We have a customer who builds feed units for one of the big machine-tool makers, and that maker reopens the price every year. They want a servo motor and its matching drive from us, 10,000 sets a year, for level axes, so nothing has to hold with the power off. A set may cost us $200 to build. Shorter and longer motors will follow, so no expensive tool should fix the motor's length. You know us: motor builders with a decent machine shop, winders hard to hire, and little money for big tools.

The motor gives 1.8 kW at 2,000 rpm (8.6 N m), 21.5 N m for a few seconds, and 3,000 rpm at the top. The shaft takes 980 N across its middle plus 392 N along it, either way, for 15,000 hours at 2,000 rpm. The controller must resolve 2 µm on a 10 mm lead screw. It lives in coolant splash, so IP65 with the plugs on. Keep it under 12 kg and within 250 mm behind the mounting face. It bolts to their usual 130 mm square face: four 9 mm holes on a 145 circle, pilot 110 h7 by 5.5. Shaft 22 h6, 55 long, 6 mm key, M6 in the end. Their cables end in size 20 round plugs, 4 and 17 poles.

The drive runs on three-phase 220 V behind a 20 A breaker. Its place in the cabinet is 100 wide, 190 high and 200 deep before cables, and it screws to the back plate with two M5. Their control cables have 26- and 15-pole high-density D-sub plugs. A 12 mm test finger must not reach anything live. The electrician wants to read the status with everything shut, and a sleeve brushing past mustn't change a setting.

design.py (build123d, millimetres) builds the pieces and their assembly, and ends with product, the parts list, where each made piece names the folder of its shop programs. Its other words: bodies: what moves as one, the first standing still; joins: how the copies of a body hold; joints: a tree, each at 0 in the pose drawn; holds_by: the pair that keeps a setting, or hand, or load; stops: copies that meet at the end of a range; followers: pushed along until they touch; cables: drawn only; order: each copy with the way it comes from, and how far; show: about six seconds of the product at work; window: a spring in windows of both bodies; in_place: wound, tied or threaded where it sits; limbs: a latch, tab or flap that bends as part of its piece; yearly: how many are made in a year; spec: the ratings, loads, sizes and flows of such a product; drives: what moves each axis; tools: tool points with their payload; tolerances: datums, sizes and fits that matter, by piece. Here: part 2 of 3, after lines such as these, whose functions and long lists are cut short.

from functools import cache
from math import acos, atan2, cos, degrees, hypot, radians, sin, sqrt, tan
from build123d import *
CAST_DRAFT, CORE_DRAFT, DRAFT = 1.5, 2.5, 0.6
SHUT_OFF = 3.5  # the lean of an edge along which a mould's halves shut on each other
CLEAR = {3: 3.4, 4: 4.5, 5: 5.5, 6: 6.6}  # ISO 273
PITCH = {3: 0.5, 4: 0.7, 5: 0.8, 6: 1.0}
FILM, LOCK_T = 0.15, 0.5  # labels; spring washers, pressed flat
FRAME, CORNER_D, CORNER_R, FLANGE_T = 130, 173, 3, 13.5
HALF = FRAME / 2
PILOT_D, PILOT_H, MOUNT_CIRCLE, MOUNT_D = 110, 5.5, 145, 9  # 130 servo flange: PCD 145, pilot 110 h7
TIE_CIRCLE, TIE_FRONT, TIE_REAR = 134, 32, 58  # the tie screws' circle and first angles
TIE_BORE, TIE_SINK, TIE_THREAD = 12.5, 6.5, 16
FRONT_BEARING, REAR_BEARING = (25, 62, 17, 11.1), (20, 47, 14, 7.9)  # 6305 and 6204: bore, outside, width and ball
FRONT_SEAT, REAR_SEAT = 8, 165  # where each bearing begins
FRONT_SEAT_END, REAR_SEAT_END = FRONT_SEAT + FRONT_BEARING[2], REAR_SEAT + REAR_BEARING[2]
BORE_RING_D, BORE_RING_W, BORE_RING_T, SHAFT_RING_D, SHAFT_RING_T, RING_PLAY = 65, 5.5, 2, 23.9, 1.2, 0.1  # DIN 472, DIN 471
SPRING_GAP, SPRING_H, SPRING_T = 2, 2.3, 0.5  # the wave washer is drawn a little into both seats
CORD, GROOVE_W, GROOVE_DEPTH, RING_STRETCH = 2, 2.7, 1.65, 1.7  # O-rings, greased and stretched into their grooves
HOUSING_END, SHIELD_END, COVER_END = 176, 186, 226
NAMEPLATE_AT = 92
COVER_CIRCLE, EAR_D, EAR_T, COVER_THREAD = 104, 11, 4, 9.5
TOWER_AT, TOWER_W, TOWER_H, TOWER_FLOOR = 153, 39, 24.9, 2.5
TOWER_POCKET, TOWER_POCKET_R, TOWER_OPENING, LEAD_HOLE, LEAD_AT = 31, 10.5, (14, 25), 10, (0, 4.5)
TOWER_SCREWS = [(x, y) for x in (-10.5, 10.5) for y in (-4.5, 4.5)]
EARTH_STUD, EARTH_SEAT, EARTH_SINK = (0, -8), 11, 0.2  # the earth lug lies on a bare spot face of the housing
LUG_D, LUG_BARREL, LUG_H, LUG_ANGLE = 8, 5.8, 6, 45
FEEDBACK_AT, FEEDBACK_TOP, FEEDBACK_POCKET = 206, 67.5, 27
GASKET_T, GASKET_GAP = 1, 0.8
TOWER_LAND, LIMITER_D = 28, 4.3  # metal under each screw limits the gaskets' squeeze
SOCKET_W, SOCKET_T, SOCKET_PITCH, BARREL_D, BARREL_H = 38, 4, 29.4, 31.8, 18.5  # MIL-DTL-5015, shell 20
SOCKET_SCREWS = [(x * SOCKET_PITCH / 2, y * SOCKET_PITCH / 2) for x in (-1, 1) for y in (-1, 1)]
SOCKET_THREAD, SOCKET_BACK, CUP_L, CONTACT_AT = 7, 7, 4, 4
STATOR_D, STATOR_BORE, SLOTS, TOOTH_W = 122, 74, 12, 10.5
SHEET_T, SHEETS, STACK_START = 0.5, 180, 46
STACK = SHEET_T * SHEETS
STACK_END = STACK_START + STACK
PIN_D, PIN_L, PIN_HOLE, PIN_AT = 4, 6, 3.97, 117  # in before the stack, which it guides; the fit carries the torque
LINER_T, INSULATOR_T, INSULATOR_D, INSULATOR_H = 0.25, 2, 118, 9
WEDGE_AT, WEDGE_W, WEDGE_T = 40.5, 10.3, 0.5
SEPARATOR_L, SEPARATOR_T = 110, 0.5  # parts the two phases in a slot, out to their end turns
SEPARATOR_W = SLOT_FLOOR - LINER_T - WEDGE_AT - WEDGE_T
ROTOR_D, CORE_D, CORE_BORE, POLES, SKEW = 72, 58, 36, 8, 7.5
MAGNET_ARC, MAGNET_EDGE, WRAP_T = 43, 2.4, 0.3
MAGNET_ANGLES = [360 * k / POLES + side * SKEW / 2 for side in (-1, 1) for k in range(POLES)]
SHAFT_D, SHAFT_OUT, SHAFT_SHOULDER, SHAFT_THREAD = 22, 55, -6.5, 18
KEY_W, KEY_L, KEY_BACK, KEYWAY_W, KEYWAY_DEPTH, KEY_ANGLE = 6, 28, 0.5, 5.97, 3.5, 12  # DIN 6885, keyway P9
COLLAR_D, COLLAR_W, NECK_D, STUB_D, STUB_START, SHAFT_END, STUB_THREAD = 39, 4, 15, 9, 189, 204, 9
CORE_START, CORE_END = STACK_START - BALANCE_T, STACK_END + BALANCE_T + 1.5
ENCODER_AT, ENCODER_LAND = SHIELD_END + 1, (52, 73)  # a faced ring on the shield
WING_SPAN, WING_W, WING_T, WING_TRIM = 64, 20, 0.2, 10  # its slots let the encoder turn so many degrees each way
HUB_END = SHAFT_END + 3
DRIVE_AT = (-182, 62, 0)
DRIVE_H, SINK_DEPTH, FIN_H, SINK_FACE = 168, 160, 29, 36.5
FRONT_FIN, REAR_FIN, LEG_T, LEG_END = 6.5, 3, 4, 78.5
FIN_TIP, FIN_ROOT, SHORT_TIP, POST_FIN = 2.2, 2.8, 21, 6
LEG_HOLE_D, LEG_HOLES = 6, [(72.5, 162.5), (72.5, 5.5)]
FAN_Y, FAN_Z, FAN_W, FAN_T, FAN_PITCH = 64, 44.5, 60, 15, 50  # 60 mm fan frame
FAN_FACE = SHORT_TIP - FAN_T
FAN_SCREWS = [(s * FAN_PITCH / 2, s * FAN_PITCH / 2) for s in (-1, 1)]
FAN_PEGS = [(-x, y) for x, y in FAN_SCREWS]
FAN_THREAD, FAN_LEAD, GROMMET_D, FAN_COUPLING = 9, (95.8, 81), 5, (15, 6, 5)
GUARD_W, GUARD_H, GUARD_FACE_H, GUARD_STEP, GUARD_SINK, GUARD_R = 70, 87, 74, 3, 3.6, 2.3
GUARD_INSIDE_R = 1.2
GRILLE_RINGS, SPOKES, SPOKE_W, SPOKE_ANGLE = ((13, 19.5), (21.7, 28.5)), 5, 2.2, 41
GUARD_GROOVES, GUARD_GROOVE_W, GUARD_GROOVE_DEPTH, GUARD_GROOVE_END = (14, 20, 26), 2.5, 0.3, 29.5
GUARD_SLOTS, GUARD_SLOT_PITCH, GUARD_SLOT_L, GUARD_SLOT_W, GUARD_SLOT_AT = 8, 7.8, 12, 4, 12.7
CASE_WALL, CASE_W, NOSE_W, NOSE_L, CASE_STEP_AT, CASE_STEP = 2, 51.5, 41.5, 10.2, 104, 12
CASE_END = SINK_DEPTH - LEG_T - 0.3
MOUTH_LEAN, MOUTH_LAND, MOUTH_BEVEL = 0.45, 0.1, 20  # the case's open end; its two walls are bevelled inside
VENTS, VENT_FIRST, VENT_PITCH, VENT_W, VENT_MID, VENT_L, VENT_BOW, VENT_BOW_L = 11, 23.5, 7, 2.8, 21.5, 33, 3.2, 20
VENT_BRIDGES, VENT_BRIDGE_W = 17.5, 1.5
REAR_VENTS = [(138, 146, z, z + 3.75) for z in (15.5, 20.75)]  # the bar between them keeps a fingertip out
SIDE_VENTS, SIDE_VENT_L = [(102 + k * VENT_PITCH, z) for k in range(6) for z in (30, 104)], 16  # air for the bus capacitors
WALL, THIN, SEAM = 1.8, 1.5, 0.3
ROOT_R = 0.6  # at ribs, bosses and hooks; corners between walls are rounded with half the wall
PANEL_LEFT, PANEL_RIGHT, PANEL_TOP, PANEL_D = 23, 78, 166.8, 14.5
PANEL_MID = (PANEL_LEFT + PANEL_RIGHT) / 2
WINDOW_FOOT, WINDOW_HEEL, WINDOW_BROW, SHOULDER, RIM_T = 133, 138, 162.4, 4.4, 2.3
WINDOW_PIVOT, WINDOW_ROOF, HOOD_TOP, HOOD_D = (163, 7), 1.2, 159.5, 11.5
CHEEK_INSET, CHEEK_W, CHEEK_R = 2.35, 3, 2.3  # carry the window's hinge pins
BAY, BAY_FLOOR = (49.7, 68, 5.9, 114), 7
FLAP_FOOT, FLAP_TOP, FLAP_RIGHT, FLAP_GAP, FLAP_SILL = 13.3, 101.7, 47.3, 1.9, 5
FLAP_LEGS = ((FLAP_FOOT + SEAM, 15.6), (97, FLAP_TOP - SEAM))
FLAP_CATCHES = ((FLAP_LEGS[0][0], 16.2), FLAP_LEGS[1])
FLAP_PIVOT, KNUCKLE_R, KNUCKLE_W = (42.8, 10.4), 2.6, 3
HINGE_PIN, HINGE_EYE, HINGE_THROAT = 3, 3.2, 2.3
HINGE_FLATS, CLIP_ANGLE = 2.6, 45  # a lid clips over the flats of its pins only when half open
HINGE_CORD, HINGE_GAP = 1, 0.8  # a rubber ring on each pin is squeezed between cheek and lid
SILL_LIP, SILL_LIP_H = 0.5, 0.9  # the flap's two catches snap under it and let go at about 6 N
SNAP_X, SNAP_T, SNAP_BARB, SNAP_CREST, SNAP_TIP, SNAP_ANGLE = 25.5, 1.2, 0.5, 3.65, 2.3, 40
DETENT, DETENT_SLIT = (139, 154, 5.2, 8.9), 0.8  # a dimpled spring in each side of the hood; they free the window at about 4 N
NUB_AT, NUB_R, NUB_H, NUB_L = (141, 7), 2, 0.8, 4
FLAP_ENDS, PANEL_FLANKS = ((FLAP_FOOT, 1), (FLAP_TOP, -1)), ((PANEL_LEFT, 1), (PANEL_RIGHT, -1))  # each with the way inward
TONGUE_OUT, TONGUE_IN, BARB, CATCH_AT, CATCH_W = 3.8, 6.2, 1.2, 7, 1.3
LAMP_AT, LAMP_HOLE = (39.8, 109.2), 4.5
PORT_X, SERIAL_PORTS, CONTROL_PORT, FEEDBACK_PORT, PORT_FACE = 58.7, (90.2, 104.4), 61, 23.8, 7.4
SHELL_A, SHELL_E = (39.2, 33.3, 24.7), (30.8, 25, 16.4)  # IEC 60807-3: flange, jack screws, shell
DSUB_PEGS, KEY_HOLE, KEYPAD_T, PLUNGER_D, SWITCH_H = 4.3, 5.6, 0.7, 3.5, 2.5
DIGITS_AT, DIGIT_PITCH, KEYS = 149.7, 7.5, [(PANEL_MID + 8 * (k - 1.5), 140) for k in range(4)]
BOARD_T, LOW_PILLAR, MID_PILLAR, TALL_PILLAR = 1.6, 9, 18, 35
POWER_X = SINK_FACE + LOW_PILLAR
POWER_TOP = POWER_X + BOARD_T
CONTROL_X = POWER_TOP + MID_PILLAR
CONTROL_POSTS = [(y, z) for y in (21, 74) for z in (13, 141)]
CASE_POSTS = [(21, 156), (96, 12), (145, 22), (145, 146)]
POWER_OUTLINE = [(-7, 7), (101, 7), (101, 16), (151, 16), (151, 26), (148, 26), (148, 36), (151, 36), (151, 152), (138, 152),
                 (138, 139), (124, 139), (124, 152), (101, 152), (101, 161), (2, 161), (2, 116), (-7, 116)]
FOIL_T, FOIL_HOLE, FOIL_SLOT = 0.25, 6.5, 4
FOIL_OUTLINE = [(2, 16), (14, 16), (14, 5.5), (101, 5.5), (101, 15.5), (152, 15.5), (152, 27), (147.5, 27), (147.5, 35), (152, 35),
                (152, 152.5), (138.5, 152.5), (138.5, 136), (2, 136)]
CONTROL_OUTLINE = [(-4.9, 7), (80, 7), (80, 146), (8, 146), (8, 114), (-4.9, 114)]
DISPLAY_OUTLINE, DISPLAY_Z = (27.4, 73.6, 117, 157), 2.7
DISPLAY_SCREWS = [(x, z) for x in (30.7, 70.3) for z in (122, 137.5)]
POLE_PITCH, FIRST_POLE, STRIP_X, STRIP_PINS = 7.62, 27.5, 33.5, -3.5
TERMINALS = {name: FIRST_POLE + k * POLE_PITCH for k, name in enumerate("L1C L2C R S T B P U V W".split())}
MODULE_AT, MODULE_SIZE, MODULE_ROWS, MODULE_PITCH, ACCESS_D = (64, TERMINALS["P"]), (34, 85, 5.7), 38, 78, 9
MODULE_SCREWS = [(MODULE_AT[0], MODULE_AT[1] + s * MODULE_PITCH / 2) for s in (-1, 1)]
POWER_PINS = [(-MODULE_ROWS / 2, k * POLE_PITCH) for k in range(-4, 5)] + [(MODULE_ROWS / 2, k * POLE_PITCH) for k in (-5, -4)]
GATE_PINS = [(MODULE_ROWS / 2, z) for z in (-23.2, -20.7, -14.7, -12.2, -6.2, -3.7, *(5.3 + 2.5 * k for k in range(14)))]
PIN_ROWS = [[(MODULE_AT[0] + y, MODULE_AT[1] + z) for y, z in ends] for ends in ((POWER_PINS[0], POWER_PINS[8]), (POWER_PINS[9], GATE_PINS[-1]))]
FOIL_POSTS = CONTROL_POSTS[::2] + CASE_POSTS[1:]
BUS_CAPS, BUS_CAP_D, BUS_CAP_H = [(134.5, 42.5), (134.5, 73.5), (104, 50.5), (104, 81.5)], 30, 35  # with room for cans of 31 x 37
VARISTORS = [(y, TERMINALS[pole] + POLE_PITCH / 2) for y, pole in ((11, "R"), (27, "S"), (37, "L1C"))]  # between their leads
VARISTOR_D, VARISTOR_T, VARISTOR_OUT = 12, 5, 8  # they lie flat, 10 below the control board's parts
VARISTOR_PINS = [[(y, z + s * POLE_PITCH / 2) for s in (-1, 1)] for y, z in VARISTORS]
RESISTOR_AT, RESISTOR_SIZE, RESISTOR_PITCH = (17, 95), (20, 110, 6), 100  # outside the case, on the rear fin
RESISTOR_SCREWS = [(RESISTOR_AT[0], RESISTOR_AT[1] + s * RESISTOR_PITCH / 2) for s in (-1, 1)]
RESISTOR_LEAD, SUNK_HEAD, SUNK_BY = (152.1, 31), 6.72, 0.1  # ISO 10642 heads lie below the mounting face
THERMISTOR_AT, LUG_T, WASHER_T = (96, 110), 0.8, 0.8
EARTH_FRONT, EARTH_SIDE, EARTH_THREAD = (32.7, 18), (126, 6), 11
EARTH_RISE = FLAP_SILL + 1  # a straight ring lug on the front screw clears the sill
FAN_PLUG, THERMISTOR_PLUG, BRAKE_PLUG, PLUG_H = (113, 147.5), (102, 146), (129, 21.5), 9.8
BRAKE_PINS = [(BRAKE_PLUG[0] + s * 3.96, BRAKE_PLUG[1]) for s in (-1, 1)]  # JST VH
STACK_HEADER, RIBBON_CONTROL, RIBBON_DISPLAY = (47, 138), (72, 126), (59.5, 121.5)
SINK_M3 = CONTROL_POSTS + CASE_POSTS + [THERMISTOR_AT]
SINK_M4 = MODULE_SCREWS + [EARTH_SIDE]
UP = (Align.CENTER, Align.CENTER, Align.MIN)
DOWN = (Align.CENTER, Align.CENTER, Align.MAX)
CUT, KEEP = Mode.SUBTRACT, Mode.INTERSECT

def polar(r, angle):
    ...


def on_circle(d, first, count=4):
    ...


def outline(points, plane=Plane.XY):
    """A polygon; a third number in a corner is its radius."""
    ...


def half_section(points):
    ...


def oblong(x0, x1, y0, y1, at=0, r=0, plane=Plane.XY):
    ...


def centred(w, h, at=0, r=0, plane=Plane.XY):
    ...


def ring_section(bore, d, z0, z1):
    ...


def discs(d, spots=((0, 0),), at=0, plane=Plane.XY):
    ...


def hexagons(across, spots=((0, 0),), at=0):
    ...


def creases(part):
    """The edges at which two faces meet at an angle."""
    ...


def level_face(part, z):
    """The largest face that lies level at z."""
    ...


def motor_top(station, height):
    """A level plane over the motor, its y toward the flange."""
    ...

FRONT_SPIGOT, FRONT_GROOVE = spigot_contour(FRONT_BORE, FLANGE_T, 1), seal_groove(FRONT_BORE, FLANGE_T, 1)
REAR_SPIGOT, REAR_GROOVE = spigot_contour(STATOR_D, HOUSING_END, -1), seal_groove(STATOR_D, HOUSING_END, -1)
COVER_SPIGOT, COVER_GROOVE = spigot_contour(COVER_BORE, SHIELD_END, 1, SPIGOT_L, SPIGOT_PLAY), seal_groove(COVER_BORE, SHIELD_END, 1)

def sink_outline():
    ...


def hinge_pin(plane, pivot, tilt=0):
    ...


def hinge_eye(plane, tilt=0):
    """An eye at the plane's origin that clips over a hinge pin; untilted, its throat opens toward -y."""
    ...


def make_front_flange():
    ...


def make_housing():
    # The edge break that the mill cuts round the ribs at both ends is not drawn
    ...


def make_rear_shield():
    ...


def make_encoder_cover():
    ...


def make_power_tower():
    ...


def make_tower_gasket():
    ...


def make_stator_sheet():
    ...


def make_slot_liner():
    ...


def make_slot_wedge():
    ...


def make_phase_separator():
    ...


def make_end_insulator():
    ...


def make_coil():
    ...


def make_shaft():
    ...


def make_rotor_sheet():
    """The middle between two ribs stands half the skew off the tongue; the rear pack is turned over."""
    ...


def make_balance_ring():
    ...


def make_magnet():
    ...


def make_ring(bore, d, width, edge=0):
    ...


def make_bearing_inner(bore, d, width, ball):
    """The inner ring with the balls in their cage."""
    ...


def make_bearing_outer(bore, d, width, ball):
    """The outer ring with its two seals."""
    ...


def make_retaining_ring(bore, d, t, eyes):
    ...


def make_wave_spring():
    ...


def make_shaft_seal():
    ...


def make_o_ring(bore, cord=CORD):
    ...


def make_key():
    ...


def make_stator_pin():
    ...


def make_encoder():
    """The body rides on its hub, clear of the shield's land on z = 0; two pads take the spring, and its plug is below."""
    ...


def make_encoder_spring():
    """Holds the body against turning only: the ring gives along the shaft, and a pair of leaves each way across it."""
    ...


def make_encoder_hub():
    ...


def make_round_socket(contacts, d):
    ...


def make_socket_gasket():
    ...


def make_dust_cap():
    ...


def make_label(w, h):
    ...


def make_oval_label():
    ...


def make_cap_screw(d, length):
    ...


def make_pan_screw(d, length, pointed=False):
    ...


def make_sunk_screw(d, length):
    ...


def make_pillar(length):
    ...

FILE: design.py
# ---- Drive: sink and mouldings

def make_heat_sink():
    with BuildPart() as p:
        extrude(outline(sink_outline()), DRIVE_H)
        for d, spots in ((3, SINK_M3), (4, SINK_M4), (GROMMET_D, [FAN_LEAD, RESISTOR_LEAD])):
            extrude(discs(d, spots, SINK_FACE, Plane.YZ), FIN_H - SINK_FACE - 1, mode=CUT)
        posts = [(FAN_Y + y, FAN_Z + z) for y, z in FAN_SCREWS]
        extrude(discs(3, posts, SHORT_TIP, Plane.YZ), FAN_THREAD, mode=CUT)
        extrude(discs(3 - PITCH[3], posts, SHORT_TIP, Plane.YZ), FAN_THREAD + 3 * PITCH[3], mode=CUT)
        extrude(discs(4, [EARTH_FRONT], plane=Plane.XZ), -EARTH_THREAD, mode=CUT)
        extrude(discs(4 - PITCH[4], [EARTH_FRONT], plane=Plane.XZ), -EARTH_THREAD - 3 * PITCH[4], mode=CUT)
        extrude(discs(LEG_HOLE_D, LEG_HOLES, -SINK_DEPTH, Plane.XZ), LEG_T, mode=CUT)
        with Locations(*[Plane((x, SINK_DEPTH, z), z_dir=(0, 1, 0)) for x, z in RESISTOR_SCREWS]):
            CounterSinkHole(CLEAR[3] / 2, SUNK_HEAD / 2 + SUNK_BY, REAR_FIN, 90)
    return p.part


@cache
def case_body(wall):
    """The case's outside, or with a wall the room in it. x runs back, y up, z away from the sink."""
    low, high, step, end, past = wall, DRIVE_H - wall, CASE_STEP_AT - wall, CASE_END - wall, SINK_DEPTH + 5
    outer, inner = 3 - wall / 2, 1 + wall
    with BuildPart() as p:
        extrude(outline([(-9, low), (step, low, outer), (step, low + CASE_STEP, inner), (past, low + CASE_STEP), (past, high - CASE_STEP),
                         (step, high - CASE_STEP, inner), (step, high, outer), (-9, high)]), CASE_W + 1, taper=DRAFT)
        plan = [(-3 * wall, 0), (end, 0), (end - 0.5, NOSE_W - wall / 4, outer), (CASE_END - 5.5 - 0.6 * wall, CASE_W - wall, outer),
                (NOSE_L + 0.2 + wall, CASE_W - wall, outer), (NOSE_L + wall, NOSE_W - wall, inner), (MOUTH_LEAN - wall, NOSE_W - wall)]
        extrude(outline(plan, Plane.XZ.offset(1)), -DRIVE_H - 2, mode=KEEP)
        if wall:
            fillet([e for e in creases(p.part) if e.center().X > 0 and e.center().Z > wall], wall / 2)
    return p.part


def mouth_ridge(z):
    """Where the bevel begins on the end of the case's lower wall, that far from the sink."""
    return MOUTH_LEAN * z / NOSE_W, MOUTH_LAND + z * tan(radians(SHUT_OFF))


def mouth_bevel(z):
    (x, y), (run, rise) = mouth_ridge(z), polar(2 * CASE_WALL, 90 - MOUTH_BEVEL)
    return outline([(x - run, y - rise), (x + run, y + rise), (x - run, y + rise)], Plane.XY.offset(z))


def vent_rows(plane):
    with BuildSketch() as slot:
        with BuildLine():
            FilletPolyline((0, -VENT_L / 2), (0, -VENT_BOW_L / 2), (-1.3 * VENT_BOW, 0), (0, VENT_BOW_L / 2), (0, VENT_L / 2), radius=14)
            offset(amount=VENT_W / 2)
        make_face()
    with BuildSketch(plane) as s:
        with Locations(*[(VENT_FIRST + k * VENT_PITCH, VENT_MID) for k in range(VENTS)]):
            add(slot.sketch)
        with Locations((0, VENT_MID)), GridLocations(0, VENT_BRIDGES, 1, 2):
            Rectangle(2 * CASE_END, VENT_BRIDGE_W, mode=CUT)
    return s.sketch


@cache
def grommet_room():
    """A notch in the foot of the case's rear wall."""
    with BuildPart() as p:
        extrude(discs(GROMMET_D + 6, [RESISTOR_LEAD]), 1.2, taper=5)
    return p.part


def make_case():
    seat = POWER_TOP + TALL_PILLAR - SINK_FACE
    with BuildPart() as p:
        add(case_body(0))
        add([case_body(CASE_WALL), grommet_room()], mode=CUT)
        bevel = loft([mouth_bevel(z) for z in (0, NOSE_W - 1.5 * CASE_WALL)], ruled=True, mode=CUT)
        mirror(bevel, Plane.XZ.offset(-DRIVE_H / 2), mode=CUT)
        with BuildSketch(Plane.XY.offset(CASE_W)):
            with Locations(*SIDE_VENTS):
                SlotOverall(SIDE_VENT_L, VENT_W, rotation=90)
        extrude(amount=-CASE_WALL, taper=5, mode=CUT)
        for y in (0, DRIVE_H):
            extrude(vent_rows(Plane.XZ.offset(-y)), 2 * CASE_WALL, both=True, mode=CUT)
        for vent in REAR_VENTS:
            extrude(oblong(*vent, CASE_STEP - DRIVE_H, 1.5, Plane.XZ), 2 * CASE_WALL, both=True, mode=CUT)
        # ribs that slide in front of the panel's hooks
        crest, roof = TONGUE_OUT + BARB - 0.5, NOSE_W - CASE_WALL + 0.5
        for wall, way in ((0, 1), (DRIVE_H, -1)):
            loft([oblong(CATCH_AT - CATCH_W / 2 - grow, CATCH_AT + CATCH_W / 2 + grow, *sorted((wall + way, wall + way * (crest + grow))), z)
                  for z, grow in ((0, 0), (roof, 0.4))], ruled=True)
        roots = [e for e in creases(p.part) if e.length > NOSE_W / 2 and abs(e.center().X - CATCH_AT) < CATCH_W]
        fillet([e for e in roots if not 2 * CASE_WALL < e.center().Y < DRIVE_H - 2 * CASE_WALL], ROOT_R)
        # screw wells
        with Locations(*[(*post, seat) for post in CASE_POSTS]):
            Cone(5, 5.2, CASE_W - seat - 1, align=UP)
            Cylinder(CLEAR[3] / 2, CASE_WALL, align=UP, mode=CUT)
        with Locations(*[(*post, seat + CASE_WALL) for post in CASE_POSTS]):
            Cone(3.3, 3.5, CASE_W - seat, align=UP, mode=CUT)
    return p.part


def panel_block(inset, z0, z1):
    """The front's drafted width, that far inside its flanks. x is across, y up, z toward the viewer."""
    with BuildPart() as p:
        extrude(oblong(PANEL_LEFT + inset, PANEL_RIGHT - inset, -5, DRIVE_H + 5, z0), z1 - z0, taper=DRAFT)
    return p.part


def across_panel(side_view, inset):
    """A side view (up, forward) carried across the front."""
    with BuildPart() as p:
        extrude(outline(side_view, Plane.YZ), PANEL_RIGHT + 1)
        add(panel_block(inset, 0, PANEL_D + 1), mode=KEEP)
    return p.part


def edges_across(part, z, *heights):
    """The edges that run across the front at z, near those heights."""
    return [e for e in part.edges().filter_by(Axis.X) if abs(e.center().Z - z) < 0.01 and any(abs(e.center().Y - y) < SEAM for y in heights)]


def rounded_room(side_view, inset, r):
    """A room across the front, open toward the back, with its corners rounded."""
    with BuildPart() as p:
        add(across_panel(side_view, inset))
        fillet(p.edges().filter_by_position(Axis.Z, r, PANEL_D), r)
    return p.part


@cache
def panel_room():
    inside, hood, top = PANEL_D - WALL, HOOD_D - WALL, HOOD_TOP - WALL
    with BuildPart() as p:
        add(rounded_room([(WALL, 0), (WINDOW_HEEL - WALL, 0), (WINDOW_HEEL - WALL - 0.1, SHOULDER - 1), (WINDOW_FOOT - 1.2, inside),
                          (WALL + 0.15, inside)], WALL, WALL / 2))
        add(rounded_room([(WINDOW_FOOT - 5, 0), (top + 0.15, 0), (top, hood), (WINDOW_FOOT - 5, hood)], THIN + SEAM + WALL, WALL / 2))
        extrude(oblong(BAY[0] - WALL, BAY[1] + WALL, BAY[2] - WALL, BAY[3] + WALL, PANEL_D, 1.5 * WALL), BAY_FLOOR - WALL - PANEL_D, taper=1, mode=CUT)
        fillet(level_face(p.part, inside).inner_wires()[0].edges(), WALL / 2)
    return p.part


@cache
def flap_opening(floor):
    """The terminal opening, down to that level; behind the face its ends lean in."""
    with BuildPart() as p:
        extrude(oblong(PANEL_LEFT - 2, FLAP_RIGHT, FLAP_FOOT, FLAP_TOP, PANEL_D), -WALL, taper=DRAFT)
        extrude(p.faces().sort_by(Axis.Z)[0], PANEL_D - WALL - floor, taper=SHUT_OFF)
    return p.part


@cache
def socket_bay():
    with BuildPart() as p:
        extrude(oblong(*BAY, PANEL_D), BAY_FLOOR - PANEL_D, taper=1)
        fillet(p.edges().filter_by_position(Axis.Z, 0, PANEL_D - 1), WALL / 2)
    return p.part


def window_nubs(length):
    """Two rounds that stand out of the inside of the window's side walls."""
    y, z = NUB_AT
    wall = THIN + z * tan(radians(DRAFT))
    with BuildPart() as p:
        spots = [(flank + way * (wall + NUB_H - NUB_R), z) for flank, way in PANEL_FLANKS]
        extrude(discs(2 * NUB_R, spots, -y, Plane.XZ), length / 2, both=True)
        add(panel_block(THIN / 2, 0, PANEL_D), mode=KEEP)
        split(bisect_by=Plane.XY.offset(SHOULDER + SEAM))
    return p.part


def make_front_panel():
    pivot_y, pivot_z = WINDOW_PIVOT
    catch = -CATCH_AT - CATCH_W / 2 - 0.6
    sill, under = PANEL_LEFT + WALL + FLAP_SILL * tan(radians(DRAFT)), FLAP_SILL - SILL_LIP_H
    with BuildPart() as p:
        add(across_panel([(0, 0), (PANEL_TOP, 0), (PANEL_TOP, RIM_T), (HOOD_TOP - 0.5, RIM_T), (HOOD_TOP - 2.5, SHOULDER),
                          (WINDOW_HEEL, SHOULDER), (WINDOW_FOOT, PANEL_D), (0.15, PANEL_D, 1)], 0))
        add(across_panel([(WINDOW_FOOT - 5, 0), (HOOD_TOP + 0.15, 0), (HOOD_TOP, HOOD_D, 1), (WINDOW_FOOT - 5, HOOD_D)], THIN + SEAM))
        fillet(edges_across(p.part, RIM_T, HOOD_TOP), WALL / 2)
        add(panel_room(), mode=CUT)
        # hooked tongues; the lower one stands on a rib
        left, right = SINK_FACE + 0.2, SINK_FACE + NOSE_W - CASE_WALL - 0.2
        tongue = [(TONGUE_OUT + BARB, 0), (TONGUE_OUT + BARB, catch), (TONGUE_OUT, catch), (TONGUE_OUT, catch - 0.6),
                  (TONGUE_OUT + BARB + 0.2, catch - 3), (TONGUE_IN - 0.1, catch - 3), (TONGUE_IN + 0.05, 0)]
        width = extrude(oblong(left, right, 0, DRIVE_H), catch - 4, taper=DRAFT, mode=Mode.PRIVATE)
        for side_view in (tongue, [(DRIVE_H - y, z) for y, z in tongue]):
            add(extrude(outline(side_view, Plane.YZ), PANEL_RIGHT, mode=Mode.PRIVATE) & width)
        extrude(oblong(left - 0.2, PANEL_RIGHT - 1, TONGUE_OUT - 0.2, TONGUE_IN + 0.25, PANEL_D - 1), 1 - PANEL_D, taper=DRAFT)
        fillet(edges_across(p.part, 0, TONGUE_OUT + BARB, DRIVE_H - TONGUE_OUT - BARB, DRIVE_H - TONGUE_IN), ROOT_R)
        # socket bay, terminal opening with its lip, lamp, digits and keys
        add(socket_bay(), mode=CUT)
        extrude(oblong(PORT_X - 6.8, PORT_X + 6.8, FEEDBACK_PORT - SHELL_E[0] / 2 - 0.4, SERIAL_PORTS[1] + 7.4), BAY_FLOOR, mode=CUT)
        add(flap_opening(FLAP_SILL), mode=CUT)
        lip = outline([(sill - 1, under), (sill + SILL_LIP, under), (sill, FLAP_SILL), (sill - 1, FLAP_SILL)], Plane.XZ)
        add(extrude(lip, -DRIVE_H, mode=Mode.PRIVATE) & flap_opening(under))
        extrude(discs(LAMP_HOLE, [LAMP_AT]), PANEL_D, mode=CUT)
        extrude(oblong(PANEL_MID - 2.5 * DIGIT_PITCH, PANEL_MID + 2.5 * DIGIT_PITCH, DIGITS_AT - 5, DIGITS_AT + 5, r=1), HOOD_D, mode=CUT)
        extrude(discs(KEY_HOLE, KEYS), HOOD_D, mode=CUT)
        # cheeks and hinge pins of the flap
        for edge, way in FLAP_ENDS:
            loft([oblong(FLAP_PIVOT[0] - 3 + less, FLAP_PIVOT[0] + 3 - less, *sorted((edge, edge - way * (2.5 - less))), z)
                  for z, less in ((PANEL_D - WALL, 0), (FLAP_PIVOT[1] - KNUCKLE_R, 0.1))], ruled=True)  # the friction ring's seat is square
            extrude(hinge_pin(Plane.XZ.offset(way - edge), FLAP_PIVOT), -way * (1 + HINGE_GAP + KNUCKLE_W))
        # detents, cheeks and hinge pins of the window
        for flank, way in PANEL_FLANKS:
            with BuildSketch(Plane.YZ.offset(flank)):
                add(oblong(DETENT[0] - DETENT_SLIT, DETENT[1], DETENT[2] - DETENT_SLIT, DETENT[3] + DETENT_SLIT))
                add(oblong(*DETENT), mode=CUT)
            extrude(amount=way * (THIN + 2 * SEAM + WALL), mode=CUT)
            lane = sorted((flank, flank + way * (THIN + SEAM + NUB_H)))
            extrude(oblong(*lane, DETENT[0] - DETENT_SLIT, NUB_AT[0] + NUB_L, DETENT[3] + DETENT_SLIT), WALL, taper=-2, mode=CUT)
        add(window_nubs(NUB_L + 2 * SEAM), mode=CUT)
        for flank, way in PANEL_FLANKS:
            with BuildSketch(Plane.YZ.offset(flank + way * CHEEK_INSET)):
                add(oblong(HOOD_TOP - 0.5, pivot_y, pivot_z - 1.7, pivot_z + CHEEK_R))
                add(discs(2 * CHEEK_R, [WINDOW_PIVOT]))
            extrude(amount=way * CHEEK_W)
            extrude(hinge_pin(Plane.YZ.offset(flank + way * 0.1), WINDOW_PIVOT, -CLIP_ANGLE), way * CHEEK_INSET)
        # bosses of the display board
        for x, y in DISPLAY_SCREWS:
            roof = (HOOD_D if y > WINDOW_FOOT else PANEL_D) - WALL
            with Locations((x, y, DISPLAY_Z + BOARD_T)):
                Cone(2.2, 2.3, roof + 0.3 - DISPLAY_Z - BOARD_T, align=UP)
                Cone(0.9, 0.82, roof - DISPLAY_Z - BOARD_T, align=UP, mode=CUT)
    return p.part


@cache
def window_room():
    inside, top = PANEL_D - THIN, PANEL_TOP - WINDOW_ROOF
    side_view = [(WINDOW_FOOT - 2, 0), (top + 0.05, 0), (top - 0.1, inside - 0.7), (WINDOW_BROW - 0.2, inside), (WINDOW_FOOT - 2, inside)]
    return rounded_room(side_view, THIN, THIN / 2)


def make_window():
    back = SHOULDER + SEAM
    heel = WINDOW_HEEL - SEAM * (WINDOW_HEEL - WINDOW_FOOT) / (PANEL_D - SHOULDER)
    with BuildPart() as p:
        add(across_panel([(heel, back), (PANEL_TOP, back), (PANEL_TOP - 0.1, PANEL_D - 1, 1), (WINDOW_BROW, PANEL_D), (WINDOW_FOOT, PANEL_D)], 0))
        add(window_room(), mode=CUT)
        add(window_nubs(NUB_L))
        extrude(hinge_eye(Plane.YZ.shift_origin((0, *WINDOW_PIVOT))), PANEL_RIGHT + 1, mode=CUT)
    return p.part


def make_keypad():
    """Four keys on a web, which lies behind the hood on z = 0; two feet stand on the board, and a plunger on each switch."""
    (first, y), (last, _) = KEYS[0], KEYS[-1]
    board = DISPLAY_Z + BOARD_T + WALL - HOOD_D
    with BuildPart() as p:
        extrude(oblong(first - 5, last + 5, y - 4, y + 4, r=0.5), board)
        extrude(oblong(first - 3.6, last + 3.6, y - 4, y + 4, -KEYPAD_T), -HOOD_D, mode=CUT)
        extrude(discs(PLUNGER_D, KEYS), board + SWITCH_H + 0.1, taper=3)
        extrude(discs(KEY_HOLE - 2 * SEAM, KEYS), WALL + 1, taper=2)
        fillet(p.edges().group_by(Axis.Z)[-1], 0.6)
    return p.part


def make_terminal_flap():
    left, foot, top, back = PANEL_LEFT + 0.15, FLAP_LEGS[0][0], FLAP_LEGS[1][1], PANEL_D - WALL
    x, z = FLAP_PIVOT
    leg = [(left, back), (left + 0.1, FLAP_SILL), (left + THIN - 0.1, FLAP_SILL), (left + THIN, back)]
    catch = [(SNAP_X - 0.4, back), (SNAP_X, back - 0.4, 0.5), (SNAP_X, SNAP_CREST + SNAP_BARB / tan(radians(SNAP_ANGLE))),
             (SNAP_X - SNAP_BARB, SNAP_CREST), (SNAP_X + SNAP_T - 0.4, SNAP_TIP), (SNAP_X + SNAP_T, SNAP_TIP),
             (SNAP_X + SNAP_T, back - 0.4, 0.5), (SNAP_X + SNAP_T + 0.4, back)]
    with BuildPart() as p:
        extrude(oblong(left, FLAP_RIGHT - FLAP_GAP, foot, top, back), WALL, taper=1)
        chamfer(p.edges().group_by(Axis.Z)[-1].sort_by(Axis.X)[-1], 0.6)
        # two legs stand on the sill and leave the wire slot between them; behind each is a catch
        for end_view, spans in ((leg, FLAP_LEGS), (catch, FLAP_CATCHES)):
            for y0, y1 in spans:
                extrude(outline(end_view, Plane.XZ.offset(-y1)), y1 - y0)
        for edge, way in FLAP_ENDS:
            end = edge + way * SEAM  # leg and catch lean in with the opening
            wedge = [(end, back), (edge, back), (edge, 0), (end + way * back * tan(radians(SHUT_OFF)), 0)]
            extrude(outline(wedge[::way], Plane.YZ), FLAP_RIGHT, mode=CUT)
            with BuildSketch(Plane.XZ.offset(-edge - way * HINGE_GAP)):
                add(oblong(x - KNUCKLE_R, x + KNUCKLE_R, z, back))
                add(discs(2 * KNUCKLE_R, [FLAP_PIVOT]))
            extrude(amount=-way * KNUCKLE_W)
        extrude(hinge_eye(Plane.XZ.shift_origin((x, 0, z)), CLIP_ANGLE), -DRIVE_H, mode=CUT)
    return p.part


@cache
def guard_body(wall):
    """The fan guard's outside, or with a wall the room in it. z runs from its face toward the fins."""
    face, box = GUARD_FACE_H / 2 - 0.6 * wall, GUARD_H / 2 - wall
    side = [(face, wall, GUARD_INSIDE_R) if wall else (face, 0), (face + 2, GUARD_STEP + wall, WALL / 2 + wall),
            (box - 0.2, GUARD_STEP + wall, GUARD_INSIDE_R if wall else GUARD_R), (box, SHORT_TIP - SEAM)]
    with BuildPart() as p:
        extrude(outline(side + [(-y, *rest) for y, *rest in side[::-1]], Plane.YZ), GUARD_W, both=True)
        extrude(centred(GUARD_W - 2 * wall, 2 * GUARD_H, SHORT_TIP), -SHORT_TIP - 1, taper=DRAFT, mode=KEEP)
        if wall:
            fillet([e for e in creases(p.part) if e.center().Z < SHORT_TIP - wall], wall / 2)
    return p.part


def make_fan_guard():
    with BuildPart() as p:
        add(guard_body(0))
        add(guard_body(WALL), mode=CUT)
        # two screw wells and two pegs hold the fan
        extrude(discs(9.6, FAN_SCREWS, WALL), FAN_FACE - WALL, taper=1)
        fillet(level_face(p.part, WALL).inner_wires().edges(), ROOT_R)
        extrude(discs(3.4, FAN_PEGS, WALL), FAN_FACE - WALL + 3, taper=1)
        extrude(discs(6.6, FAN_SCREWS), GUARD_SINK, taper=1, mode=CUT)
        extrude(discs(CLEAR[3], FAN_SCREWS), FAN_FACE, mode=CUT)
        with BuildSketch():
            for inner, outer in GRILLE_RINGS[::-1]:
                Circle(outer)
                Circle(inner, mode=CUT)
            with PolarLocations(FAN_W / 3, SPOKES, SPOKE_ANGLE):
                Rectangle(FAN_W / 3, SPOKE_W, mode=CUT)
        extrude(amount=WALL, mode=CUT)
        # grooves in the two corners that have no screw
        with BuildSketch():
            with Locations(*[(s * x, -s * GUARD_GROOVE_END / 2) for x in GUARD_GROOVES for s in (-1, 1)]):
                Rectangle(GUARD_GROOVE_W, GUARD_GROOVE_END)
            Circle(GRILLE_RINGS[-1][1] + THIN, mode=CUT)
        extrude(amount=GUARD_GROOVE_DEPTH, taper=5, mode=CUT)
        with BuildSketch(Plane.XZ.offset(-GUARD_H / 2)):
            with Locations((0, GUARD_SLOT_AT)), GridLocations(GUARD_SLOT_PITCH, 0, GUARD_SLOTS, 1):
                SlotOverall(GUARD_SLOT_L, GUARD_SLOT_W, rotation=90)
        extrude(amount=2 * WALL, mode=CUT)
    return p.part


# ---- Drive: boards

def make_power_board():
    with BuildPart() as p:
        extrude(outline([(*corner, 1) for corner in POWER_OUTLINE]), BOARD_T)
        extrude(discs(3.2, CONTROL_POSTS + CASE_POSTS), BOARD_T, mode=CUT)
        extrude(discs(ACCESS_D, MODULE_SCREWS), BOARD_T, mode=CUT)
        for d, pins in ((2, POWER_PINS), (1, GATE_PINS)):
            extrude(discs(d, [(MODULE_AT[0] + y, MODULE_AT[1] + z) for y, z in pins]), BOARD_T, mode=CUT)
        extrude(discs(1.7, BRAKE_PINS), BOARD_T, mode=CUT)
        extrude(discs(1, sum(VARISTOR_PINS, [])), BOARD_T, mode=CUT)
        extrude(discs(2, [(STRIP_PINS, z) for z in TERMINALS.values()] + [(y + s, z) for y, z in BUS_CAPS for s in (-5, 5)]), BOARD_T, mode=CUT)
    return p.part


def make_insulating_sheet():
    """Lies on the module, between the board's mains copper and the sink with its low-voltage leads."""
    with BuildPart() as p:
        with BuildSketch():
            add(outline([(*corner, 2) for corner in FOIL_OUTLINE]))
            add(discs(FOIL_HOLE, FOIL_POSTS), mode=CUT)
            add(discs(ACCESS_D, MODULE_SCREWS), mode=CUT)
            for (y, first), (_, last) in PIN_ROWS:
                with Locations((y, (first + last) / 2)):
                    SlotCenterToCenter(last - first, FOIL_SLOT, rotation=90, mode=CUT)
        extrude(amount=FOIL_T)
    return p.part


def make_control_board():
    """Its parts face the sink, so its x runs toward the front."""
    with BuildPart() as p:
        extrude(outline([(-y, z, 1) for y, z in CONTROL_OUTLINE[::-1]]), BOARD_T)
        extrude(discs(3.2, [(-y, z) for y, z in CONTROL_POSTS]), BOARD_T, mode=CUT)
        for port, (_, pitch, _) in ((CONTROL_PORT, SHELL_A), (FEEDBACK_PORT, SHELL_E)):
            extrude(discs(3.2, [(-DSUB_PEGS, port + s * pitch / 2) for s in (-1, 1)]), BOARD_T, mode=CUT)
    return p.part


def make_display_board():
    with BuildPart() as p:
        extrude(oblong(*DISPLAY_OUTLINE, r=1), BOARD_T)
        extrude(discs(2.2, DISPLAY_SCREWS), BOARD_T, mode=CUT)
    return p.part


# ---- Drive: bought parts

def make_fan_frame():
    with BuildPart() as p:
        extrude(centred(FAN_W, FAN_W, r=4), FAN_T)
        extrude(discs(FAN_W - 2.5), FAN_T, mode=CUT)
        with BuildSketch(Plane.XY.offset(FAN_T)):
            Circle(13)
            for angle in (45, 135):
                Rectangle(FAN_W, 3, rotation=angle)
        extrude(amount=-2)
        revolve(ring_section(3.05, 21, 4, FAN_T - 2), Axis.Z)
        extrude(discs(3.6, FAN_SCREWS + FAN_PEGS), FAN_T, mode=CUT)
    return p.part


def make_fan_rotor():
    with BuildPart() as p:
        blade = loft([outline([(-w, 1.5), (1.5 - w, 1.5), (w, FAN_T - 3.5), (w - 1.5, FAN_T - 3.5)], Plane.YZ.offset(r))
                      for r, w in ((11, 4), (FAN_W / 2 - 3.8, 9))], ruled=True, mode=Mode.PRIVATE)
        extrude(discs(25, at=1), FAN_T - 3.8)
        with PolarLocations(0, 7):
            add(blade)
        revolve(ring_section(3, 22.5, 3, FAN_T), Axis.Z, mode=CUT)
    return p.part


def make_power_module():
    with BuildPart() as p:
        Box(*MODULE_SIZE, align=UP)
        extrude(discs(CLEAR[4], on_circle(MODULE_PITCH, 90, 2)), MODULE_SIZE[2], mode=CUT)
        for wide, pins in ((1.6, POWER_PINS), (0.6, GATE_PINS)):
            with Locations(*[(x, y, 3) for x, y in pins]):
                Box(0.6, wide, LOW_PILLAR + BOARD_T - 2, align=UP)
            with Locations(*[(0.92 * x, y, 3) for x, y in pins]):
                Box(3, wide, 0.6, align=UP)
    return p.part


def make_bus_capacitor():
    with BuildPart() as p:
        Cylinder(BUS_CAP_D / 2, BUS_CAP_H, align=UP)
        fillet(p.edges().filter_by(GeomType.CIRCLE), 1)
        extrude(discs(1.7, on_circle(10, 0, 2)), -4)
    return p.part


def make_varistor():
    with BuildPart() as p:
        extrude(discs(VARISTOR_D, [(VARISTOR_OUT, 0)]), VARISTOR_T)
        fillet(p.edges().filter_by(GeomType.CIRCLE), 1.5)
        extrude(discs(0.8, on_circle(POLE_PITCH, 90, 2), VARISTOR_T / 2 + 0.5), -VARISTOR_T / 2 - BOARD_T - 1.5)
        with Locations((VARISTOR_OUT / 2, 0, VARISTOR_T / 2)), GridLocations(0, POLE_PITCH, 1, 2):
            Box(VARISTOR_OUT, 0.7, 0.7)
    return p.part


def make_brake_resistor():
    with BuildPart() as p:
        Box(*RESISTOR_SIZE, align=UP)
        chamfer(p.edges().filter_by(Axis.Y).group_by(Axis.Z)[-1], 1)
        extrude(discs(3, on_circle(RESISTOR_PITCH, 90, 2)), RESISTOR_SIZE[2], mode=CUT)
    return p.part


def make_thermistor():
    with BuildPart() as p:
        extrude(oblong(-3.3, 8, -3.3, 3.3, r=3), LUG_T)
        extrude(oblong(5, 14, -2, 2), 4)
        extrude(discs(CLEAR[3]), LUG_T, mode=CUT)
    return p.part

def make_earth_lug():
    """An angled ring terminal, its barrel upright."""
    bend = LUG_D / 2 + 0.3
    with BuildPart() as p:
        extrude(discs(LUG_D), LUG_T)
        extrude(oblong(0, bend, -1.5, 1.5), LUG_T)
        extrude(oblong(bend, bend + LUG_T, -1.5, 1.5), LUG_H / 2)
        extrude(discs(3, [(LUG_BARREL, 0)], LUG_H), -4)
        extrude(discs(4.3), LUG_T, mode=CUT)
    return p.part


def make_grommet(d, length):
    r = d / 2
    with BuildPart() as p:
        revolve(half_section([(r - 0.9, -length), (r, -length), (r + 0.1, 0), (r + 1, 0), (r + 1, 0.8), (r, 0.8), (r - 0.9, -1.5)]), Axis.Z)
    return p.part


def make_terminal_strip():
    """Ten screws between barriers, with angled pins; in the front panel's frame."""
    poles = list(TERMINALS.values())
    foot, top = poles[0] - 4.5, poles[-1] + 4.5
    with BuildPart() as p:
        extrude(oblong(STRIP_X - 6, STRIP_X + 6, foot, top), 12)
        extrude(oblong(STRIP_X, POWER_X, foot, top), 7)
        with Locations(*[(STRIP_X - 1, y, 5.5) for y in poles]):
            Box(10, POLE_PITCH - 1.2, 7, align=UP, mode=CUT)
        extrude(discs(5.6, [(STRIP_X, y) for y in poles], 5.5), 3.5)
        with Locations(*[(STRIP_X, y, 9) for y in poles]):
            Box(4, 0.8, 2.4, mode=CUT)
            Box(0.8, 4, 2.4, mode=CUT)
        extrude(discs(1.7, [(y, -STRIP_PINS) for y in poles], POWER_X, Plane.YZ), BOARD_T + 0.6)
    return p.part


def make_charge_lamp():
    with BuildPart() as p:
        extrude(oblong(-2.5, POWER_X - LAMP_AT[0], -2.5, 2.5, 1), 8.5)
        extrude(discs(3, at=9.5), 4.5)
        fillet(p.edges().sort_by(Axis.Z)[-1], 1.4)
    return p.part


def d_shape(long, wide, at):
    lean = wide * tan(radians(10))
    return outline([(-wide / 2, -long / 2, 2), (wide / 2, lean - long / 2, 2), (wide / 2, long / 2 - lean, 2), (-wide / 2, long / 2, 2)], Plane.XY.offset(at))


def make_dsub_shell(shell):
    """Flange, shell and jack screws of an angled D-sub socket; the flange's face is z = 0."""
    flange, pitch, long = shell
    jacks = on_circle(pitch, 90, 2)
    with BuildPart() as p:
        extrude(centred(12.5, flange, r=1), -0.8)
        extrude(d_shape(long, 7.9, 0), 6)
        extrude(d_shape(long - 1, 6.9, -1), 7, mode=CUT)
        extrude(hexagons(4.8, jacks), 5)
        extrude(discs(2.8, jacks), 5, mode=CUT)
    return p.part


def make_dsub_body(shell, rows):
    flange, _, long = shell
    with BuildPart() as p:
        extrude(oblong(-6.2, CONTROL_X - PORT_X, -flange / 2, flange / 2, -0.8), -15)
        extrude(d_shape(long - 1, 6.9, -0.8), 6.9)
        ways = [(2 * (row - 1), 2.3 * (k - (count - 1) / 2) + (-0.55, 0.55, 0)[row]) for row, count in enumerate(rows) for k in range(count)]
        extrude(discs(1.1, ways, 2), 5, mode=CUT)
    return p.part


def make_dsub_cap():
    with BuildPart() as p:
        extrude(d_shape(SHELL_E[2] + 3, 11, 0.5), 8.5)
        fillet(p.edges().group_by(Axis.Z)[-1], 1)
        extrude(d_shape(SHELL_E[2] - 0.08, 7.82, 0), 6.1, mode=CUT)
    return p.part


def make_serial_socket():
    """Mini-DIN, eight ways; its face is z = 0."""
    with BuildPart() as p:
        extrude(oblong(-6.4, CONTROL_X - PORT_X, -7, 7), -12.8)
        revolve(ring_section(9.8, 11.2, 0, 0.8), Axis.Z)
        revolve(ring_section(8.4, 9.8, -7, 0), Axis.Z, mode=CUT)
        ways = [(x, y) for x, ys in ((-2, (-2.2, 0, 2.2)), (0, (-2.6, -0.6, 2.6)), (2, (-1.3, 1.3))) for y in ys]
        extrude(discs(0.9, ways), -5, mode=CUT)
    return p.part


def make_plug(long, wide, high):
    """A keyed header on z = 0 with its plug in it."""
    with BuildPart() as p:
        Box(long, wide, high - 2.5, align=UP)
        Box(long - 1.2, wide - 1.4, high, align=UP)
        extrude(oblong(-1, 1, 0, wide / 2, high - 2.5), 1.5)
    return p.part


def make_fan_coupling():
    """A wire-to-wire socket with its plug in it."""
    long, wide, high = FAN_COUPLING
    with BuildPart() as p:
        extrude(oblong(-long / 2, long / 2 - 3, -wide / 2, wide / 2), high)
        extrude(centred(long, wide - 1.4, 0.7), high - 1.4)
    return p.part


def make_stack_header():
    with BuildPart() as p:
        Box(25.4, 5, 2.5, align=UP)
        with Locations((0, 0, MID_PILLAR - 8.5)):
            Box(25.4, 5, 2.5, align=DOWN)
        with GridLocations(2.54, 2.54, 10, 2):
            Box(0.64, 0.64, MID_PILLAR - 3, align=UP)
    return p.part


def make_stack_socket():
    with BuildPart() as p:
        Box(25.8, 5, 8.5, align=UP)
        with GridLocations(2.54, 2.54, 10, 2):
            Box(0.7, 0.7, 6.5, align=UP, mode=CUT)
    return p.part


# ---- Places

MOTOR = Plane(origin=(0, 0, HALF), x_dir=(-1, 0, 0), z_dir=(0, 1, 0)).location
ROTOR = MOTOR * Rot(0, 0, KEY_ANGLE)
TOWER = MOTOR * motor_top(TOWER_AT, HALF + GASKET_GAP).location
EARTH_LUG = TOWER * Pos(*EARTH_STUD, -GASKET_GAP - EARTH_SINK) * Rot(0, 0, LUG_ANGLE)
POWER_SOCKET = TOWER * Pos(0, 0, TOWER_H + GASKET_GAP)
FEEDBACK_SOCKET = MOTOR * motor_top(FEEDBACK_AT, FEEDBACK_TOP + GASKET_GAP).location
SOCKETS = (POWER_SOCKET, FEEDBACK_SOCKET)
UNDER = Pos(0, 0, -(GASKET_T + GASKET_GAP) / 2)  # a gasket, squeezed from both sides
FLIP = Rot(0, 180, 0)
DRIVE = Pos(*DRIVE_AT)
SIDE = DRIVE * Plane.YZ.location  # back, up, away from the fin tips
FRONT = DRIVE * Plane.XZ.location  # across, up, toward the viewer
FAN = SIDE * Pos(FAN_Y, FAN_Z, 0)
FAN_TOP = FAN * Pos(0, FAN_W / 2, FAN_FACE + 5) * Rot(-90, 0, 0)
POWER_CONTACTS = [(x * CONTACT_AT, y * CONTACT_AT) for x, y in ((1, 1), (-1, -1), (-1, 1), (1, -1))]  # U, V, W, earth

if __name__ == "__main__":
    stator_sheet, rotor_sheet, liner, insulator = make_stator_sheet(), make_rotor_sheet(), make_slot_liner(), make_end_insulator()
    coil, wedge, separator, magnet, balance_ring = make_coil(), make_slot_wedge(), make_phase_separator(), make_magnet(), make_balance_ring()
    slots = [MOTOR * Pos(0, 0, STACK_START + STACK / 2) * Rot(0, 0, 360 * (k + 0.5) / SLOTS) for k in range(SLOTS)]
    socket_gasket, dust_cap, capacitor, serial_socket = make_socket_gasket(), make_dust_cap(), make_bus_capacitor(), make_serial_socket()
    m6x20, m5x20, m4x12, grommet = make_cap_screw(6, 20), make_cap_screw(5, 20), make_cap_screw(4, 12), make_grommet(GROMMET_D, 9)
    m3x5, m3x8, m3x10, m3x25 = (make_pan_screw(3, length) for length in (5, 8, 10, 25))
    module_screw, resistor_screw, display_screw = make_pan_screw(4, 12), make_sunk_screw(3, 8), make_pan_screw(2.2, 6.5, pointed=True)
    low_pillar, mid_pillar, tall_pillar = (make_pillar(length) for length in (LOW_PILLAR, MID_PILLAR, TALL_PILLAR))
    washer, lead_plug, ribbon_plug = make_ring(4.3, 9, WASHER_T), make_plug(7.4, 5.8, PLUG_H), make_plug(14, 4.6, 8)
    lock_washer, limiter, hinge_ring = make_ring(4.3, 9, LOCK_T), make_ring(3.1, LIMITER_D, GASKET_GAP), make_o_ring(HINGE_PIN, HINGE_CORD)
    varistor, earth_points = make_varistor(), (FRONT * Pos(*EARTH_FRONT, EARTH_RISE), SIDE * Pos(*EARTH_SIDE, SINK_FACE))
    assembly = Compound(children=[
        MOTOR * make_housing(),  # Housing-1
        MOTOR * make_front_flange(),  # Front flange-1
        MOTOR * make_rear_shield(),  # Rear shield-1
        MOTOR * make_encoder_cover(),  # Encoder cover-1
        *[MOTOR * Pos(0, 0, STACK_START + k * SHEET_T) * stator_sheet for k in range(SHEETS)],  # Stator sheet
        *[slot * Pos(0, 0, -STACK / 2 - INSULATOR_T) * liner for slot in slots],  # Slot liner
        MOTOR * Pos(0, 0, STACK_START) * FLIP * insulator,  # End insulator-1
        MOTOR * Pos(0, 0, STACK_END) * insulator,  # End insulator-2
        *[MOTOR * Pos(0, 0, STACK_START + STACK / 2) * Rot(0, 0, 360 * k / SLOTS) * coil for k in range(SLOTS)],  # Coil
        *[slot * Pos(WEDGE_AT, 0, 0) * Plane.YZ.location * wedge for slot in slots],  # Slot wedge
        *[slot * Pos(WEDGE_AT + WEDGE_T + SEPARATOR_W / 2, SEPARATOR_T / 2, 0) * Plane.XZ.location * separator for slot in slots],  # Phase separator
        MOTOR * motor_top(PIN_AT, HALF - PIN_L).location * make_stator_pin(),  # Stator pin-1
        ROTOR * make_shaft(),  # Shaft-1
        ROTOR * motor_top(KEY_BACK + KEY_L / 2 - SHAFT_OUT, SHAFT_D / 2 - KEYWAY_DEPTH).location * make_key(),  # Key-1
        *[ROTOR * pack * Pos(0, 0, k * SHEET_T) * rotor_sheet
          for pack in (Pos(0, 0, STACK_START), Pos(0, 0, STACK_END) * FLIP) for k in range(SHEETS // 2)],  # Rotor sheet
        *[ROTOR * Pos(0, 0, z) * balance_ring for z in (CORE_START, STACK_END)],  # Balance ring
        *[ROTOR * Pos(0, 0, STACK_START + k // POLES * STACK / 2) * Rot(0, 0, angle) * magnet for k, angle in enumerate(MAGNET_ANGLES)],  # Magnet
        ROTOR * Pos(0, 0, STACK_START) * make_ring(ROTOR_D, ROTOR_D + 2 * WRAP_T, STACK),  # Magnet wrap-1
        ROTOR * Pos(0, 0, FRONT_SEAT) * make_bearing_inner(*FRONT_BEARING),  # Front bearing inner-1
        MOTOR * Pos(0, 0, FRONT_SEAT) * make_bearing_outer(*FRONT_BEARING),  # Front bearing outer-1
        ROTOR * Pos(0, 0, REAR_SEAT) * make_bearing_inner(*REAR_BEARING),  # Rear bearing inner-1
        MOTOR * Pos(0, 0, REAR_SEAT) * make_bearing_outer(*REAR_BEARING),  # Rear bearing outer-1
        MOTOR * Pos(0, 0, FRONT_SEAT_END) * make_retaining_ring(BORE_RING_D - 2 * BORE_RING_W, BORE_RING_D, BORE_RING_T, 2.5),  # Bore circlip-1
        ROTOR * Pos(0, 0, FRONT_SEAT - SHAFT_RING_T) * make_retaining_ring(SHAFT_RING_D, SHAFT_RING_D + 7, SHAFT_RING_T, 2),  # Shaft circlip-1
        MOTOR * Pos(0, 0, REAR_SEAT_END + (SPRING_GAP - SPRING_H) / 2) * make_wave_spring(),  # Wave washer-1
        MOTOR * Pos(0, 0, -PILOT_H) * make_shaft_seal(),  # Shaft seal-1
        MOTOR * Pos(0, 0, FRONT_GROOVE[1] + GROOVE_W / 2) * make_o_ring(FRONT_GROOVE[0]),  # Front O-ring-1
        MOTOR * Pos(0, 0, REAR_GROOVE[1] + GROOVE_W / 2) * make_o_ring(REAR_GROOVE[0]),  # Rear O-ring-1
        MOTOR * Pos(0, 0, COVER_GROOVE[1] + GROOVE_W / 2) * make_o_ring(COVER_GROOVE[0]),  # Cover O-ring-1
        *[MOTOR * Pos(*spot, TIE_SINK) * FLIP * m6x20 for spot in on_circle(TIE_CIRCLE, TIE_FRONT)],  # Flange screw
        *[MOTOR * Pos(*spot, SHIELD_END) * m5x20 for spot in on_circle(TIE_CIRCLE, TIE_REAR)],  # Shield screw
        *[MOTOR * Pos(*spot, SHIELD_END + EAR_T) * m4x12 for spot in on_circle(COVER_CIRCLE, 45)],  # Cover screw
        MOTOR * Pos(0, 0, ENCODER_AT) * make_encoder(),  # Encoder-1
        MOTOR * Pos(0, 0, ENCODER_AT) * make_encoder_spring(),  # Encoder spring-1
        ROTOR * Pos(0, 0, STUB_START) * make_encoder_hub(),  # Encoder hub-1
        ROTOR * Pos(0, 0, HUB_END) * lock_washer,  # Hub lock washer-1
        ROTOR * Pos(0, 0, HUB_END + LOCK_T) * make_cap_screw(4, 10),  # Hub screw-1
        *[MOTOR * Pos(*spot, ENCODER_AT + WING_T) * m3x5 for spot in on_circle(WING_SPAN, 0, 2)],  # Encoder screw
        TOWER * UNDER * make_tower_gasket(),  # Tower gasket-1
        TOWER * make_power_tower(),  # Power tower-1
        *[TOWER * Pos(*spot, TOWER_FLOOR) * m3x8 for spot in TOWER_SCREWS],  # Tower screw
        TOWER * Pos(*LEAD_AT, -GASKET_GAP) * make_grommet(LEAD_HOLE, 5),  # Lead bush-1
        EARTH_LUG * make_earth_lug(),  # Earth lug-1
        EARTH_LUG * Pos(0, 0, LUG_T) * make_ring(4.3, LUG_D, LOCK_T),  # Lug lock washer-1
        EARTH_LUG * Pos(0, 0, LUG_T + LOCK_T) * make_pan_screw(4, 6),  # Motor earth screw-1
        *[place * UNDER * socket_gasket for place in SOCKETS],  # Socket gasket
        *[place * Pos(*spot, -GASKET_GAP) * limiter for place in SOCKETS for spot in SOCKET_SCREWS],  # Gasket spacer
        POWER_SOCKET * make_round_socket(POWER_CONTACTS, 2.4),  # Power socket-1
        FEEDBACK_SOCKET * make_round_socket(on_circle(18, 90, 11) + on_circle(9, 90, 5) + [(0, 0)], 1.6),  # Encoder socket-1
        *[place * Pos(*spot, SOCKET_T) * m3x10 for place in SOCKETS for spot in SOCKET_SCREWS],  # Socket screw
        *[place * Pos(0, 0, SOCKET_T) * dust_cap for place in SOCKETS],  # Dust cap
        MOTOR * motor_top(NAMEPLATE_AT, HALF).location * make_label(39, 57),  # Nameplate-1
        MOTOR * motor_top(FLANGE_T + 8.5, HALF).location * make_oval_label(),  # Test sticker-1

        DRIVE * make_heat_sink(),  # Heat sink-1
        FAN * make_fan_guard(),  # Fan guard-1
        FAN * Pos(0, 0, FAN_FACE) * make_fan_frame(),  # Fan frame-1
        FAN * Pos(0, 0, FAN_FACE) * make_fan_rotor(),  # Fan rotor-1
        *[FAN * Pos(*spot, GUARD_SINK) * FLIP * m3x25 for spot in FAN_SCREWS],  # Fan screw
        FAN_TOP * make_fan_coupling(),  # Fan coupling-1
        *[SIDE * Pos(*spot, SINK_FACE) * grommet for spot in (FAN_LEAD, RESISTOR_LEAD)],  # Grommet
        SIDE * Pos(*MODULE_AT, SINK_FACE) * make_power_module(),  # Power module-1
        *[SIDE * Pos(*spot, SINK_FACE + MODULE_SIZE[2]) * module_screw for spot in MODULE_SCREWS],  # Module screw
        FRONT * Pos(*RESISTOR_AT, REAR_FIN - SINK_DEPTH) * make_brake_resistor(),  # Braking resistor-1
        *[FRONT * Pos(*spot, SUNK_BY - SINK_DEPTH) * FLIP * resistor_screw for spot in RESISTOR_SCREWS],  # Resistor screw
        SIDE * Pos(*THERMISTOR_AT, SINK_FACE) * make_thermistor(),  # Thermistor-1
        SIDE * Pos(*THERMISTOR_AT, SINK_FACE + LUG_T) * m3x8,  # Thermistor screw-1
        FRONT * Pos(*EARTH_FRONT, 0) * make_ring(4.3, LUG_D, EARTH_RISE),  # Earth spacer-1
        *[place * washer for place in earth_points],  # Earth washer
        *[place * Pos(0, 0, WASHER_T) * lock_washer for place in earth_points],  # Earth lock washer
        earth_points[0] * Pos(0, 0, WASHER_T + LOCK_T) * make_pan_screw(4, 16),  # Front earth screw-1
        earth_points[1] * Pos(0, 0, WASHER_T + LOCK_T) * make_pan_screw(4, 8),  # Earth screw-1
        *[SIDE * Pos(*spot, SINK_FACE) * low_pillar for spot in CONTROL_POSTS + CASE_POSTS],  # Low pillar
        SIDE * Pos(0, 0, SINK_FACE + MODULE_SIZE[2]) * make_insulating_sheet(),  # Insulating sheet-1
        SIDE * Pos(0, 0, POWER_X) * make_power_board(),  # Power board-1
        *[SIDE * Pos(*spot, POWER_TOP) * capacitor for spot in BUS_CAPS],  # Bus capacitor
        *[SIDE * Pos(*spot, POWER_TOP) * varistor for spot in VARISTORS],  # Varistor
        FRONT * make_terminal_strip(),  # Terminal strip-1
        FRONT * Pos(*LAMP_AT, 0) * make_charge_lamp(),  # Charge lamp-1
        SIDE * Pos(*FAN_PLUG, POWER_TOP) * lead_plug,  # Fan plug-1
        SIDE * Pos(*THERMISTOR_PLUG, POWER_TOP) * lead_plug,  # Thermistor plug-1
        SIDE * Pos(*BRAKE_PLUG, POWER_TOP) * make_plug(11.8, 8.5, 16),  # Resistor plug-1
        SIDE * Pos(*STACK_HEADER, POWER_TOP) * make_stack_header(),  # Board header-1
        *[SIDE * Pos(*spot, POWER_TOP) * mid_pillar for spot in CONTROL_POSTS],  # Mid pillar
        *[SIDE * Pos(*spot, POWER_TOP) * tall_pillar for spot in CASE_POSTS],  # Tall pillar
        SIDE * Pos(0, 0, CONTROL_X + BOARD_T) * FLIP * make_control_board(),  # Control board-1
        SIDE * Pos(*STACK_HEADER, CONTROL_X - 8.5) * make_stack_socket(),  # Board socket-1
        *[SIDE * Pos(*spot, CONTROL_X + BOARD_T) * m3x8 for spot in CONTROL_POSTS],  # Board screw
        *[FRONT * Pos(PORT_X, z, PORT_FACE) * serial_socket for z in SERIAL_PORTS],  # Serial socket
        FRONT * Pos(PORT_X, CONTROL_PORT, PORT_FACE) * make_dsub_body(SHELL_A, (9, 9, 8)),  # Control socket-1
        FRONT * Pos(PORT_X, CONTROL_PORT, PORT_FACE) * make_dsub_shell(SHELL_A),  # Control socket shell-1
        FRONT * Pos(PORT_X, FEEDBACK_PORT, PORT_FACE) * make_dsub_body(SHELL_E, (5, 5, 5)),  # Feedback socket-1
        FRONT * Pos(PORT_X, FEEDBACK_PORT, PORT_FACE) * make_dsub_shell(SHELL_E),  # Feedback socket shell-1
        FRONT * Pos(PORT_X, FEEDBACK_PORT, PORT_FACE) * make_dsub_cap(),  # Feedback cap-1
        FRONT * Pos(CONTROL_X - 2.3, RIBBON_CONTROL[1], -RIBBON_CONTROL[0]) * Rot(0, 0, 90) * FLIP * ribbon_plug,  # Control ribbon plug-1
        SIDE * Pos(0, 0, SINK_FACE) * make_case(),  # Case-1
        *[SIDE * Pos(*spot, POWER_TOP + TALL_PILLAR + CASE_WALL) * m3x8 for spot in CASE_POSTS],  # Case screw
        FRONT * make_front_panel(),  # Front panel-1
        FRONT * Pos(0, 0, HOOD_D - WALL) * make_keypad(),  # Keypad-1
        FRONT * Pos(0, 0, DISPLAY_Z) * make_display_board(),  # Display board-1
        FRONT * Pos(*RIBBON_DISPLAY, DISPLAY_Z) * FLIP * ribbon_plug,  # Display ribbon plug-1
        *[FRONT * Pos(*spot, DISPLAY_Z) * FLIP * display_screw for spot in DISPLAY_SCREWS],  # Display screw
        *[FRONT * Pos(flank + way * (CHEEK_INSET - HINGE_GAP / 2), *WINDOW_PIVOT) * Rot(0, 90, 0) * hinge_ring
          for flank, way in PANEL_FLANKS],  # Window friction ring
